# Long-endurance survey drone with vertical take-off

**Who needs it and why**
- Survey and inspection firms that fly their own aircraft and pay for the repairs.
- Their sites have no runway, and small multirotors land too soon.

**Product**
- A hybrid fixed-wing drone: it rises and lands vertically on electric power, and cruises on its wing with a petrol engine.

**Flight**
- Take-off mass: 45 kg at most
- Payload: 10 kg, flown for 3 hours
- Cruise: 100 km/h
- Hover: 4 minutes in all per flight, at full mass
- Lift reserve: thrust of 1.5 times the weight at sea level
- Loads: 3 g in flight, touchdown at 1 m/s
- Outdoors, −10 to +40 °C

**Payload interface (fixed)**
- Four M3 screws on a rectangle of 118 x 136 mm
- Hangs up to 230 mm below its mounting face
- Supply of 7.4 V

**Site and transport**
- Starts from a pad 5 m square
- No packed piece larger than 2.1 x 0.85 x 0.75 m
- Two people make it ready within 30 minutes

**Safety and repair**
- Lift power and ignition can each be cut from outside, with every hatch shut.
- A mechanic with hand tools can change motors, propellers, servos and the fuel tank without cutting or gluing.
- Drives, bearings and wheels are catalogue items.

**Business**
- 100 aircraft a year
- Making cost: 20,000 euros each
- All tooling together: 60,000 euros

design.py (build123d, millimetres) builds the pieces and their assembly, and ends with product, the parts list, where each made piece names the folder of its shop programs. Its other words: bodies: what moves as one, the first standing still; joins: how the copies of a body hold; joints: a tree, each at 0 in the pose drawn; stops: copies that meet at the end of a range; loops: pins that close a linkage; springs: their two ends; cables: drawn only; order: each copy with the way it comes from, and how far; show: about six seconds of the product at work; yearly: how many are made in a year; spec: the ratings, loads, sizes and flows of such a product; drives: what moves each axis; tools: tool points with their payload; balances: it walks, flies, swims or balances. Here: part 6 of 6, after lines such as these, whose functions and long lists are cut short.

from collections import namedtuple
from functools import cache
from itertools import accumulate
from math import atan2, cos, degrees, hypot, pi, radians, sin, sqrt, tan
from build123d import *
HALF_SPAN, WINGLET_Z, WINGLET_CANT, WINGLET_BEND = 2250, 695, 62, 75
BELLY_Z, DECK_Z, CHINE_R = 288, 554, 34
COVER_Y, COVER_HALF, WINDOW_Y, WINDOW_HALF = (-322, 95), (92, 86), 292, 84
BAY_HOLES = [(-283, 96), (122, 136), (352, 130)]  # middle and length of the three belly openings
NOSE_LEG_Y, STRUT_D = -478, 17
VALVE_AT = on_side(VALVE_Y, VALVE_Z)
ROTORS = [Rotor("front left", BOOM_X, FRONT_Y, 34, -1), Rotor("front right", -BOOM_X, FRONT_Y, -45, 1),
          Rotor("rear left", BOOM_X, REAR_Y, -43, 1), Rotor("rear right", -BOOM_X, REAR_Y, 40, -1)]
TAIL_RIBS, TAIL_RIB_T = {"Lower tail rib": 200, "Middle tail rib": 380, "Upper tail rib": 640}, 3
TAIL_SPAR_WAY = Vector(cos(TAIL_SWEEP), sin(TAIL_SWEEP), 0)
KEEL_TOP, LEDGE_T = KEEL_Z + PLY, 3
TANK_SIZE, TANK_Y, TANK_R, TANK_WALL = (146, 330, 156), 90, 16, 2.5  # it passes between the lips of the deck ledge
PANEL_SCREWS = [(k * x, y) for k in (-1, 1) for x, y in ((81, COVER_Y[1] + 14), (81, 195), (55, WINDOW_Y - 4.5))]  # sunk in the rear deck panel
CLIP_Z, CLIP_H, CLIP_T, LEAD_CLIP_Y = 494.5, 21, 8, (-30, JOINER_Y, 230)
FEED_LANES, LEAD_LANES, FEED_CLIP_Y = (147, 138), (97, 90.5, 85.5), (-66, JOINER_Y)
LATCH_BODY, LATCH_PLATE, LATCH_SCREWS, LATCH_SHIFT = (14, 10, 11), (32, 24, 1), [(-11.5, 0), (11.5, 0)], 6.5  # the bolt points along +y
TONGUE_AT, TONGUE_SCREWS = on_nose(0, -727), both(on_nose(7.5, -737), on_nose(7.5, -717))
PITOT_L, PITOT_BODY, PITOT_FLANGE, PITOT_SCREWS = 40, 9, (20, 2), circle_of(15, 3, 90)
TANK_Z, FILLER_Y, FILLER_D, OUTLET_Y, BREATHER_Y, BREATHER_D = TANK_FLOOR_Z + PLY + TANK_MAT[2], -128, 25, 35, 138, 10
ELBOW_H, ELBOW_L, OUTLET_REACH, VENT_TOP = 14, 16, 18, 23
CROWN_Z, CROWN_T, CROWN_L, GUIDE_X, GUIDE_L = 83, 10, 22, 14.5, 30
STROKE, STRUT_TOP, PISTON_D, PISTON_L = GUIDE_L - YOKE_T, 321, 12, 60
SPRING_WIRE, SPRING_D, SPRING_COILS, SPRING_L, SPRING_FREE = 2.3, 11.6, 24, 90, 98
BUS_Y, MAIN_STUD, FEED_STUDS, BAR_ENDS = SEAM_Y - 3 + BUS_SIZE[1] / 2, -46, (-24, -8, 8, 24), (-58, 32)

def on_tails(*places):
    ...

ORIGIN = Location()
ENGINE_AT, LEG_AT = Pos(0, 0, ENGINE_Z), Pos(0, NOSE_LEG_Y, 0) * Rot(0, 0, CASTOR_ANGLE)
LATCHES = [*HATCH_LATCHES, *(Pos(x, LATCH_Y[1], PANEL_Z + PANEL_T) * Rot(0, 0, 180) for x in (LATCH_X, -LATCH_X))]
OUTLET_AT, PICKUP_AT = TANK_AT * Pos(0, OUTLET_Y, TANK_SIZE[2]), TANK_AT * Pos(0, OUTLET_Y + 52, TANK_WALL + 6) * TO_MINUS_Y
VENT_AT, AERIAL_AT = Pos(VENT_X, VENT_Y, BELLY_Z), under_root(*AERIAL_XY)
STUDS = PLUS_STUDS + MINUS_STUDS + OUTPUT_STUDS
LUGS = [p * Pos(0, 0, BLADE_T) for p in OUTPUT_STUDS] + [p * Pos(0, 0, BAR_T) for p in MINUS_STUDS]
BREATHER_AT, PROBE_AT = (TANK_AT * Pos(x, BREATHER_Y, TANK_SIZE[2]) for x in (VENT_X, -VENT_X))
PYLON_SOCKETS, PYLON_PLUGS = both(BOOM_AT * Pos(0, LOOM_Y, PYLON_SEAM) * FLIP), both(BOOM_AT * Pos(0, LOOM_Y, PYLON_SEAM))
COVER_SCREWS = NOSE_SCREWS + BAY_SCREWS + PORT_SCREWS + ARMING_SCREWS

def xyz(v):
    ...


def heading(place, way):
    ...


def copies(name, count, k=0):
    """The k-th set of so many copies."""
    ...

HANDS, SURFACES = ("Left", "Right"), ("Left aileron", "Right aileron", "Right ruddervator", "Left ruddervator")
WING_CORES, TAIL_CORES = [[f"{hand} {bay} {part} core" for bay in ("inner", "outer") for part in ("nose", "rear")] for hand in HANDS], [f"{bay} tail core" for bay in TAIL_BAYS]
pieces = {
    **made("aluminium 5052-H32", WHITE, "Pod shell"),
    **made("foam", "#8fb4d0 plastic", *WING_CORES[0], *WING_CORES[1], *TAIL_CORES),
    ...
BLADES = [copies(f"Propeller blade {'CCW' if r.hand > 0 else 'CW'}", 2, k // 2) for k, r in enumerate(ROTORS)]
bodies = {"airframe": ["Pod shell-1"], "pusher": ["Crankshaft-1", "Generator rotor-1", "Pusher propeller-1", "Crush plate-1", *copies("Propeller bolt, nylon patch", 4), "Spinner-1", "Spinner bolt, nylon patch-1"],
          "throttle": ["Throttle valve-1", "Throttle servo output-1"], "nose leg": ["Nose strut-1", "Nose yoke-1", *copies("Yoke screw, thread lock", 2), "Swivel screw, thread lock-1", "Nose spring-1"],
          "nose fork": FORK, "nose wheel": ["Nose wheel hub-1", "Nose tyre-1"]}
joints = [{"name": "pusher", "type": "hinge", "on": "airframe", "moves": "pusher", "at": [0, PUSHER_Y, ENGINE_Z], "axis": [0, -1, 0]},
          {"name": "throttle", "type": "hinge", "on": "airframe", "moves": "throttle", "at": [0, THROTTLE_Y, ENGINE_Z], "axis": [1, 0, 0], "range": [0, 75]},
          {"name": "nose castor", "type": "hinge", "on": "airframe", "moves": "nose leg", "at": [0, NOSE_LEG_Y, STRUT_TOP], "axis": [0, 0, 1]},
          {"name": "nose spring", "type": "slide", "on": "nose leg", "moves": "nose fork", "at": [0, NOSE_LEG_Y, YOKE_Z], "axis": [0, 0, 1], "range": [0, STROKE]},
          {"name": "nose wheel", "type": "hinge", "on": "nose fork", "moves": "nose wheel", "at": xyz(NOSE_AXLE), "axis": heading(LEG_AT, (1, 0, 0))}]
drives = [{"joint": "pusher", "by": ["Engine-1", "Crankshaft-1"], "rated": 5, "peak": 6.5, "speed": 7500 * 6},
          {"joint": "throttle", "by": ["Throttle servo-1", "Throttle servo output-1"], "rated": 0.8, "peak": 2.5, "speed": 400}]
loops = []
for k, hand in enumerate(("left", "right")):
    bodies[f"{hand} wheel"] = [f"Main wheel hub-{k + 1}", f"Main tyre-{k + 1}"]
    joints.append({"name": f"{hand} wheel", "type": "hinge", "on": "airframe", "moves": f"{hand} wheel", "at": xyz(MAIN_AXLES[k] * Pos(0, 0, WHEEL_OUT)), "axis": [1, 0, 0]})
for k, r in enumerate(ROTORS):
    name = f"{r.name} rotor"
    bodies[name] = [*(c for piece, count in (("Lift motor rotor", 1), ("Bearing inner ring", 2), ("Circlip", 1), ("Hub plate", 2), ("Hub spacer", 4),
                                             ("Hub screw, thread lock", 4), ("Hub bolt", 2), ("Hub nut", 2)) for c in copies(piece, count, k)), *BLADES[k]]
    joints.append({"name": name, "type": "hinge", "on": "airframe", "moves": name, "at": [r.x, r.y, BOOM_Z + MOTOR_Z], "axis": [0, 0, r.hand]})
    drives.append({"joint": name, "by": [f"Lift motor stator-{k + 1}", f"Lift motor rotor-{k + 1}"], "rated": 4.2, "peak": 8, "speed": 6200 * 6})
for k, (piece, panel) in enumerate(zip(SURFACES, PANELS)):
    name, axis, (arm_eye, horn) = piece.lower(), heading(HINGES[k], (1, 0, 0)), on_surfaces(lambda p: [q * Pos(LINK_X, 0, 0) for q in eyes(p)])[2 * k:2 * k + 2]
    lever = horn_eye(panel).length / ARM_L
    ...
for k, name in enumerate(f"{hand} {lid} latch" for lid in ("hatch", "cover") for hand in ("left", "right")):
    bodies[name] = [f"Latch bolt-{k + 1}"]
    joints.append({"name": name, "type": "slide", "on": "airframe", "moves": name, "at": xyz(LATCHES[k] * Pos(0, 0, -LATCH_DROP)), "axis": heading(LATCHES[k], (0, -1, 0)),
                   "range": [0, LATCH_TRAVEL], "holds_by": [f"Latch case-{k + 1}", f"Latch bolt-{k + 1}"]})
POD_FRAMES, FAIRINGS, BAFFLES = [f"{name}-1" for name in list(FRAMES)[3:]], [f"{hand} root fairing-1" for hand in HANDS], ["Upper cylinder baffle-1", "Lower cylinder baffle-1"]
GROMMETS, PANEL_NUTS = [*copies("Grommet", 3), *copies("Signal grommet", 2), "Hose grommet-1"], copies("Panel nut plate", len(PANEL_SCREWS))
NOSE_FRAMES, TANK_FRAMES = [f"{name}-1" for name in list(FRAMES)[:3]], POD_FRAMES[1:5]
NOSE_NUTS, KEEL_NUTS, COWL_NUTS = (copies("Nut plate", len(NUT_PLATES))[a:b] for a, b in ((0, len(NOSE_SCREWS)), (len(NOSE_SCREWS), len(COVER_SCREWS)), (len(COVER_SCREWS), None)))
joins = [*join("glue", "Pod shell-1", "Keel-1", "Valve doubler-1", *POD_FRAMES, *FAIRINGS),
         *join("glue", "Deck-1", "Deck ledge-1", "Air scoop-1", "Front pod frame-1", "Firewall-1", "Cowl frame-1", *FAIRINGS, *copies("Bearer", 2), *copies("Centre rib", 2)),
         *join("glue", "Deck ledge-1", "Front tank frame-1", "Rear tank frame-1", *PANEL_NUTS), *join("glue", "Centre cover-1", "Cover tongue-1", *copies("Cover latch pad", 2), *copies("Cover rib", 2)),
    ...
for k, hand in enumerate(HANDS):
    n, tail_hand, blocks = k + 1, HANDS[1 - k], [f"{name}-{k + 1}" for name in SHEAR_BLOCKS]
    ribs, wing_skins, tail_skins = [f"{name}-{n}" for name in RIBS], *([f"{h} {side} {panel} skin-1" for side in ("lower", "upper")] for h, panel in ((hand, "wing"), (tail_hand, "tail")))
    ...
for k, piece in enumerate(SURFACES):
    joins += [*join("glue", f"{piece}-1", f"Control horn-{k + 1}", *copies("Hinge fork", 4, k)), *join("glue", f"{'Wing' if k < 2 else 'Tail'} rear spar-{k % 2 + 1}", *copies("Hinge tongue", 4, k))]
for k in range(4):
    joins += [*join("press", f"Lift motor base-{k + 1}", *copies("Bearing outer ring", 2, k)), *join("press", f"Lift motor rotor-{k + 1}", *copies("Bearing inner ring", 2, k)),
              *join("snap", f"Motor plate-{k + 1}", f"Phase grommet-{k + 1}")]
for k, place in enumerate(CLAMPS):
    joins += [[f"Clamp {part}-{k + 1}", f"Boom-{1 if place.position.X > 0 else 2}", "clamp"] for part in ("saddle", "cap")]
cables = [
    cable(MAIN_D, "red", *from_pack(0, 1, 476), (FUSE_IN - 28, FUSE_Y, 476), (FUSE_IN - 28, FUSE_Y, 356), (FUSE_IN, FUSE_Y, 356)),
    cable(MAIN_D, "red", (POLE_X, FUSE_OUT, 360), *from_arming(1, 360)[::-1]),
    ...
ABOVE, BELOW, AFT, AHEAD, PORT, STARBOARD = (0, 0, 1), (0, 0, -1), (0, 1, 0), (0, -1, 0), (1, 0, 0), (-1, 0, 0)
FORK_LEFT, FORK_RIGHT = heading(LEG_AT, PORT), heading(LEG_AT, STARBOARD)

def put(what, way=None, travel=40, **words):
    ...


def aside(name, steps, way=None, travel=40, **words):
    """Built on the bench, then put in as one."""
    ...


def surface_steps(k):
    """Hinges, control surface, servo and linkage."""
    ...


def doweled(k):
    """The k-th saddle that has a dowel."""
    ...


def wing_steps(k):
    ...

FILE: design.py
def tail_steps(k):
    n, hand, at = k + 1, HANDS[1 - k], on_tails(ORIGIN)[k]
    up = heading(at, ABOVE)
    foot = [put(f"Tail socket-{n}"), put(f"Tail plug-{n}", AHEAD, 100), put(f"{hand} tail foot-1", AFT, 80)]
    return [put(f"{hand} lower tail skin-1"), put([f"{name}-{n}" for name in TAIL_RIBS], up), put([f"Tail tape-{n}", f"Tail rear spar-{n}", f"{HANDS[k]} servo frame-2"], up),
            *aside(f"{hand} foot", foot, up), put(f"Tail spar-{n}", spar_way(k), 870), put([f"{name}-{n}" for name in TAIL_CORES], up),
            put(f"{hand} upper tail skin-1", up), *surface_steps(k + 2)]


def spar_way(k, way=1):
    return heading(on_tails(ORIGIN)[k], (way * (1 - 2 * k) * TAIL_SPAR_WAY.X, way * TAIL_SPAR_WAY.Y, 0))


def lift_steps(k):
    n, name, rings = k + 1, ROTORS[k].name, list(zip(copies("Bearing outer ring", 2, k), copies("Bearing inner ring", 2, k)))
    motor = [put([f"Lift motor base-{n}", f"Lift motor stator-{n}"]), put(rings[0], BELOW), put(rings[1], ABOVE), put(f"Lift motor rotor-{n}", ABOVE), put(f"Circlip-{n}", BELOW, 10)]
    mount = [put(f"Motor plate-{n}"), put(f"Phase grommet-{n}", BELOW, 15), put(f"Clamp saddle-{2 * k + 5}", BELOW), *aside(f"{name} saddle", doweled(k + 2), BELOW), put(copies("Saddle screw, thread lock", 4, k), ABOVE),
             *aside(f"{name} motor", motor, ABOVE), put(copies("Motor screw, thread lock", 4, k), BELOW)]
    floor = [put(f"Cup floor-{n}"), put(f"Motor cup-{n}", ABOVE)] if k < 2 else [put(f"Controller tray-{n - 2}")]
    holder = [*floor, put(f"Speed controller-{n}", ABOVE, 50), put(copies("Controller screw, thread lock", 2, k), BELOW)]
    return [*aside(f"{name} mount", mount, ABOVE), put(copies("Clamp cap", 2, k + 2), BELOW), put(copies("Clamp screw, thread lock", 4, k), BELOW),
            put(copies("Cup post" if k < 2 else "Tray post", 4, k % 2), BELOW), *aside(f"{name} controller", holder, BELOW, 60),
            put(copies("Cup screw, thread lock" if k < 2 else "Tray screw, thread lock", 4, k % 2), BELOW, 50)]


def propeller_steps(k):
    lower, upper = copies("Hub plate", 2, k)
    hub = [put(lower), put(copies("Hub bolt", 2, k), BELOW), put(BLADES[k], ABOVE), put(copies("Hub spacer", 4, k), ABOVE), put(upper, ABOVE), put(copies("Hub nut", 2, k), ABOVE)]
    return [*aside(f"{ROTORS[k].name} propeller", hub, ABOVE), put(copies("Hub screw, thread lock", 4, k), ABOVE)]


order = [
    put("Pod shell-1"), put("Valve doubler-1", heading(VALVE_AT, BELOW), 20), put("Keel-1", ABOVE, 240), put(["Gear plate-1", "Floor cleat-2", *KEEL_NUTS], ABOVE, 240),
    put(POD_FRAMES[1:], ABOVE, 260), put("Heat shield-1", ABOVE, 250), put("Engine baffle-1", AFT), put(GROMMETS, AHEAD, 15), put(COWL_NUTS, AHEAD, 20), put("Tank floor-1", AHEAD, 640),
    put("Payload socket-1", path=[[0, 40, 0], [0, 0, -90]]), put(["Ignition switch-1", "Vent fitting-1"], BELOW, 30), put(["Switch nut-1", "Vent nut, thread lock-1"], ABOVE, 25),
    put(copies("Tank pad", 2), ABOVE, 120), put(copies("Tank mat", 2) + copies("Front tank cushion", 2) + copies("Rear tank cushion", 2), ABOVE, 220),
    put("Fuelling valve-1", heading(VALVE_AT, BELOW), 20), put("Fuelling valve nut-1", heading(VALVE_AT, ABOVE), 20),
    put(FAIRINGS[0], PORT, 80), put(FAIRINGS[1], STARBOARD, 80), put("Aerial socket-1", heading(AERIAL_AT, ABOVE), 20), put("Aerial nut-1", heading(AERIAL_AT, BELOW), 20),
    put(copies("Bearer", 2) + copies("Centre rib", 2), ABOVE, 80), put(copies("Feeder clip", 2 * len(FEED_CLIP_Y)) + copies("Lead clip", 2 * len(LEAD_CLIP_Y)), ABOVE, 80),
    put("Centre sleeve-1", PORT, 280), put("Centre sleeve-2", STARBOARD, 280), put(copies("Pin block", 2) + copies("Socket frame", 2), ABOVE), put("Ignition unit-1", ABOVE, 90),
    *(put([f"Rubber mount stud-{n}", f"Rubber mount-{n}", f"Rubber mount plate-{n}"], AFT, 110) for n in range(1, 5)),
    *(put(copies(name, 4), path=[[0, -40, 0], [0, 0, 130]]) for name in ("Mount washer", "Mount nut")),
    *aside("avionics", [put("Avionics tray-1"), put("Bus box-1", ABOVE), put(copies("Terminal screw", len(STUDS)) + copies("Main terminal screw", 2), ABOVE, 50),
                        put(copies("Bus bar", 2), ABOVE, 50), put(copies("Branch fuse", len(FEED_STUDS)), ABOVE),
                        put(copies("Cable lug", len(LUGS)), path=[[0, 0, 20], [0, 4, 0], [0, 0, 30]]), put(copies("Main cable lug", 2), ABOVE),
                        put(copies("Terminal nut", len(STUDS)) + copies("Main terminal nut", 2), ABOVE),
                        put("Bus lid-1", path=[[0, 4, 0], [0, 0, 40]]), put(copies("Bus lid screw", 4), ABOVE), put(copies("Board standoff", 4), ABOVE),
                        put(copies("Board nut, thread lock", 4), BELOW), put("Power board-1", ABOVE), put(copies("Board screw, thread lock", 4), ABOVE),
                        put(["Damping pad-1", "Data radio-1", "Generator regulator-1", *copies("Avionics battery", 2)], ABOVE), put("Autopilot-1", ABOVE),
                        put(copies("Avionics strap", 2), in_place="threaded")], AHEAD, 290),
    *aside("front pod frame", [put("Front pod frame-1"), put("Power module-1", AFT)], AHEAD, 60), put("Joint frame-1", AHEAD),
    *aside("deck", [put("Deck-1"), put("Deck ledge-1", BELOW, 60), put(PANEL_NUTS, BELOW, 60), put(["GNSS antenna-1", "Air scoop-1"], ABOVE),
                    put(copies("Antenna screw, nylon patch", 2), BELOW, 60)], ABOVE, 60),
    *(step for k, way in enumerate((PORT, STARBOARD)) for step in (put(f"Root socket-{k + 1}", way), put(copies("Root socket screw, thread lock", 2, k), way))),
    # the tank goes in and comes out through the deck, with the joiner drawn and the two panels off; the pickup comes out with the outlet
    *aside("tank", [put("Fuel tank-1"), put("Fuel pickup-1", path=[[0, 0, 30], [0, TANK_Y + OUTLET_Y - PICKUP_AT.position.Y + 10, 0], [0, 0, 140]]),
                    put(["Filler neck-1", "Tank outlet-1", "Tank vent-1"], ABOVE), put("Fuel level probe-1", ABOVE, 150), put("Filler cap-1", ABOVE)], ABOVE, 220),
    put(copies("Tank strap", 2), in_place="threaded"), put("Rear deck panel-1", ABOVE), put(copies("Panel screw, nylon patch", len(PANEL_SCREWS)), ABOVE),
    put("Nose belly-1", AHEAD, 30), put("Nose keel-1", ABOVE, 60), put([*NOSE_FRAMES[:2], "Floor cleat-1", *NOSE_NUTS], ABOVE, 260),
    *aside("battery floor", [put("Battery floor-1"), put("Leg bush-1", BELOW), put(copies("Leg bush screw", 4), ABOVE),
                             put("Main fuse-1", ABOVE), put(copies("Fuse holder screw, thread lock", 2), BELOW)], ABOVE, 280),
    put("Left nose shell-1", PORT, 150), put("Right nose shell-1", STARBOARD, 150), put("Nose tip-1", AHEAD), put("Pitot tube-1", AHEAD),
    put(copies("Pitot screw", len(PITOT_SCREWS)), AHEAD), put("Pitot cap-1", AHEAD),
    put(["Arming socket-1", "Front belly cover-1", "Payload cover-1", "Rear belly cover-1", "Port cover-1"], BELOW), put(copies("Belly screw, nylon patch", len(COVER_SCREWS)), BELOW),
    *aside("main gear", [put("Gear bow-1"), *(step for n, out, back in ((1, PORT, STARBOARD), (2, STARBOARD, PORT)) for step in (
        put(f"Main axle collar-{n}", out), put(f"Main axle sleeve-{n}", out), put([f"Main wheel hub-{n}", f"Main tyre-{n}"], out, 70), put(f"Axle washer-{n}", out), put(f"Main axle bolt-{n}", out, 90),
        put(f"Main axle nut-{n}", back)))], BELOW), put(copies("Gear screw, nylon patch", 4), BELOW),
    *aside("nose leg", [put("Nose strut-1"), put("Nose yoke-1", BELOW), put("Yoke screw, thread lock-1", heading(LEG_AT, AFT)),
                        put("Yoke screw, thread lock-2", heading(LEG_AT, AHEAD)), put("Nose spring-1", BELOW, 135),
                        *aside("fork", [put("Fork crown-1"), put("Nose piston-1", ABOVE), put("Fork cheek-1", FORK_LEFT), put("Fork cheek-2", FORK_RIGHT),
                                        put(copies("Fork screw, thread lock", 2), FORK_LEFT), put(copies("Fork screw, thread lock", 2, 1), FORK_RIGHT),
                                        *aside("nose wheel", [put(["Nose wheel hub-1", "Nose tyre-1"]), put("Nose axle sleeve-1", FORK_LEFT, 50)], BELOW, 60),
                                        put("Nose axle bolt-1", FORK_LEFT, 60), put("Nose axle nut-1", FORK_RIGHT)], BELOW, 60),
                        put(copies("Guide screw, thread lock", 2), ABOVE, 50)], BELOW, 50), put("Swivel screw, thread lock-1", ABOVE, 220),
    put(copies("Engine spacer", 4), AFT, 80),
    *aside("engine", [put(["Engine-1", "Crankshaft-1", "Throttle valve-1", "Generator stator-1", "Generator rotor-1"]), put(["Throttle servo-1", "Throttle servo output-1"], PORT),
                      put(copies("Throttle servo screw, thread lock", 2), PORT)], AFT, 90), put(copies("Engine screw, thread lock", 4), AFT, 50),
    *aside("cowl", [put("Cowl-1"), *(put(f"{hand} cowl liner-1", path=[[way * 105, 0, 0], [0, -90, 0]]) for hand, way in zip(HANDS, (-1, 1))),
                    *(put(baffle, AHEAD, 80) for baffle in BAFFLES), put(copies("Baffle screw", 4), AHEAD)], AFT, 150),
    put(copies("Cowl screw, nylon patch", 4), AFT, 110),
    put("Wing joiner-1", PORT, 1120), *aside("left wing", wing_steps(0), PORT, 370), *aside("right wing", wing_steps(1), STARBOARD, 370), put(copies("Wing lock screw, nylon patch", 2), BELOW),
    *(step for k in (0, 1) for step in (
        *aside(f"{HANDS[k]} boom", [put(f"Boom-{k + 1}"), put(f"Boom doubler-{k + 1}", AHEAD, 780), put(f"Boom liner-{k + 1}", AHEAD, 1070), put(f"Pylon-{k + 1}", AHEAD, 790),
                                    put(f"Boom bush-{k + 1}", AHEAD, 20), put(f"Slot guard-{k + 1}", BELOW, 20),
                                    put(f"Pylon plug-{k + 1}", heading(PYLON_PLUGS[k], ABOVE)), put(copies("Pylon plug screw", 2, k), heading(PYLON_PLUGS[k], ABOVE)),
                                    put(f"Tail collar-{k + 1}", AFT, 100), put(f"Boom ring-{k + 1}", AFT, 100), put(f"Boom connector-{k + 1}", AFT)], BELOW, 60),
        put(copies("Clamp cap", 2, k), BELOW), put(copies("Boom clamp screw, nylon patch", 4, k), BELOW))),
    *(step for k in range(4) for step in lift_steps(k)),
    *aside("tail", [*tail_steps(0), put("Tail apex-1", spar_way(0), 60), *aside("left tail", tail_steps(1), spar_way(1, -1), 60)], AFT, 100),
    put(copies("Collar lock screw, nylon patch", 2), BELOW, 15), put("Whip aerial-1", heading(AERIAL_AT, ABOVE), 15),
    put("Battery mat-1", ABOVE, 230), put(copies("Lift battery", 2), ABOVE, 230), put(copies("Battery strap", 2), in_place="threaded"),
    put(copies("Battery plug", 2), ABOVE),
    *(step for k in range(4) for step in propeller_steps(k)), put("Pusher propeller-1", AFT), put("Crush plate-1", AFT), put(copies("Propeller bolt, nylon patch", 4), AFT, 50),
    put("Spinner-1", AFT), put("Spinner bolt, nylon patch-1", AFT, 70),
    *aside("hatch", [put("Hatch-1"), put("Hatch tongue-1", heading(TONGUE_AT, BELOW), 60), put(["Left latch pad-1", "Right latch pad-1"], BELOW, 60),
                     *(put(f"Tongue screw-{k + 1}", heading(p, ABOVE)) for k, p in enumerate(TONGUE_SCREWS))],
           turn={"at": xyz(TONGUE_AT * Pos(0, -28, 0)), "axis": [1, 0, 0], "angle": 20}, path=[[0, 18, 16], [0, 0, 120]]),
    *aside("cover", [put("Centre cover-1"), put(["Cover tongue-1", *copies("Cover latch pad", 2), *copies("Cover rib", 2)], BELOW)], turn={"at": [0, COVER_Y[1], DECK_Z], "axis": [1, 0, 0], "angle": -10}, path=[[0, -20, 4], [0, 0, 40]]),

    *(step for k, p in enumerate(LATCHES) for step in (
        put([f"Latch case-{k + 1}", f"Latch bolt-{k + 1}"], path=[xyz(Vector(heading(p, AHEAD)) * LATCH_SHIFT), xyz(Vector(heading(p, ABOVE)) * 25)]),
        put(copies("Latch screw", 2, k), heading(p, ABOVE)))),
    put("Arming plug-1", BELOW),
]

LIFT = lambda turns: {f"{r.name} rotor": 360 * turns for r in ROTORS}
product = {
    "name": "VTOL fixed-wing hybrid drone", "yearly": 100, "balances": True,
    "pieces": pieces, "bodies": bodies, "joins": joins, "joints": joints, "loops": loops, "drives": drives,
    "stops": [{"joint": "nose spring", "at": 0, "between": ["Guide screw, thread lock-1", "Nose yoke-1"]}, {"joint": "nose spring", "at": STROKE, "between": ["Fork crown-1", "Nose yoke-1"]}],
    "springs": [{"copy": "Nose spring-1", "from": ["nose fork", [0, NOSE_LEG_Y, CROWN_Z + PISTON_L]], "to": ["nose leg", [0, NOSE_LEG_Y, CROWN_Z + PISTON_L + SPRING_L]]}],
    "tools": [{"on": "Keel-1", "at": [0, BAY_HOLES[1][0], KEEL_TOP], "payload_kg": 10}],
    "cables": cables, "order": order,
    "show": [{"move": {"left aileron": 20, "right aileron": -20, "left ruddervator": 25, "right ruddervator": 25}, "seconds": 0.7},
             {"move": {"left aileron": -20, "right aileron": 20, "left ruddervator": -25, "right ruddervator": -25}, "seconds": 0.9},
             {"move": {"left aileron": 0, "right aileron": 0, "left ruddervator": 0, "right ruddervator": 0, "throttle": 15, "pusher": 360, **LIFT(1)}, "seconds": 1},
             {"move": {"pusher": 1080, **LIFT(5)}, "seconds": 1.6, "steady": True},
             {"move": {"throttle": 75, "pusher": 2520, "left ruddervator": -8, "right ruddervator": -8, **LIFT(7)}, "seconds": 1.4, "steady": True},
             {"move": {"pusher": 3960, "left aileron": 10, "right aileron": -10, "left ruddervator": 0, "right ruddervator": 0}, "seconds": 1, "steady": True}],
    "spec": {"size": [2 * HALF_SPAN, 2400, None], "grams": 30000, "volts": 51.8, "use": "aircraft, outdoor",
             # air enters at the vent as petrol leaves at the outlet; the hoses on from there are among the cables
             "flows": [{"of": "petrol", "bar": 0.1, "in": xyz(BREATHER_AT * Pos(0, ELBOW_L - 2, ELBOW_H)), "out": xyz(OUTLET_AT * Pos(0, ELBOW_L - 2, ELBOW_H)), "bore": 2.5}]},
}
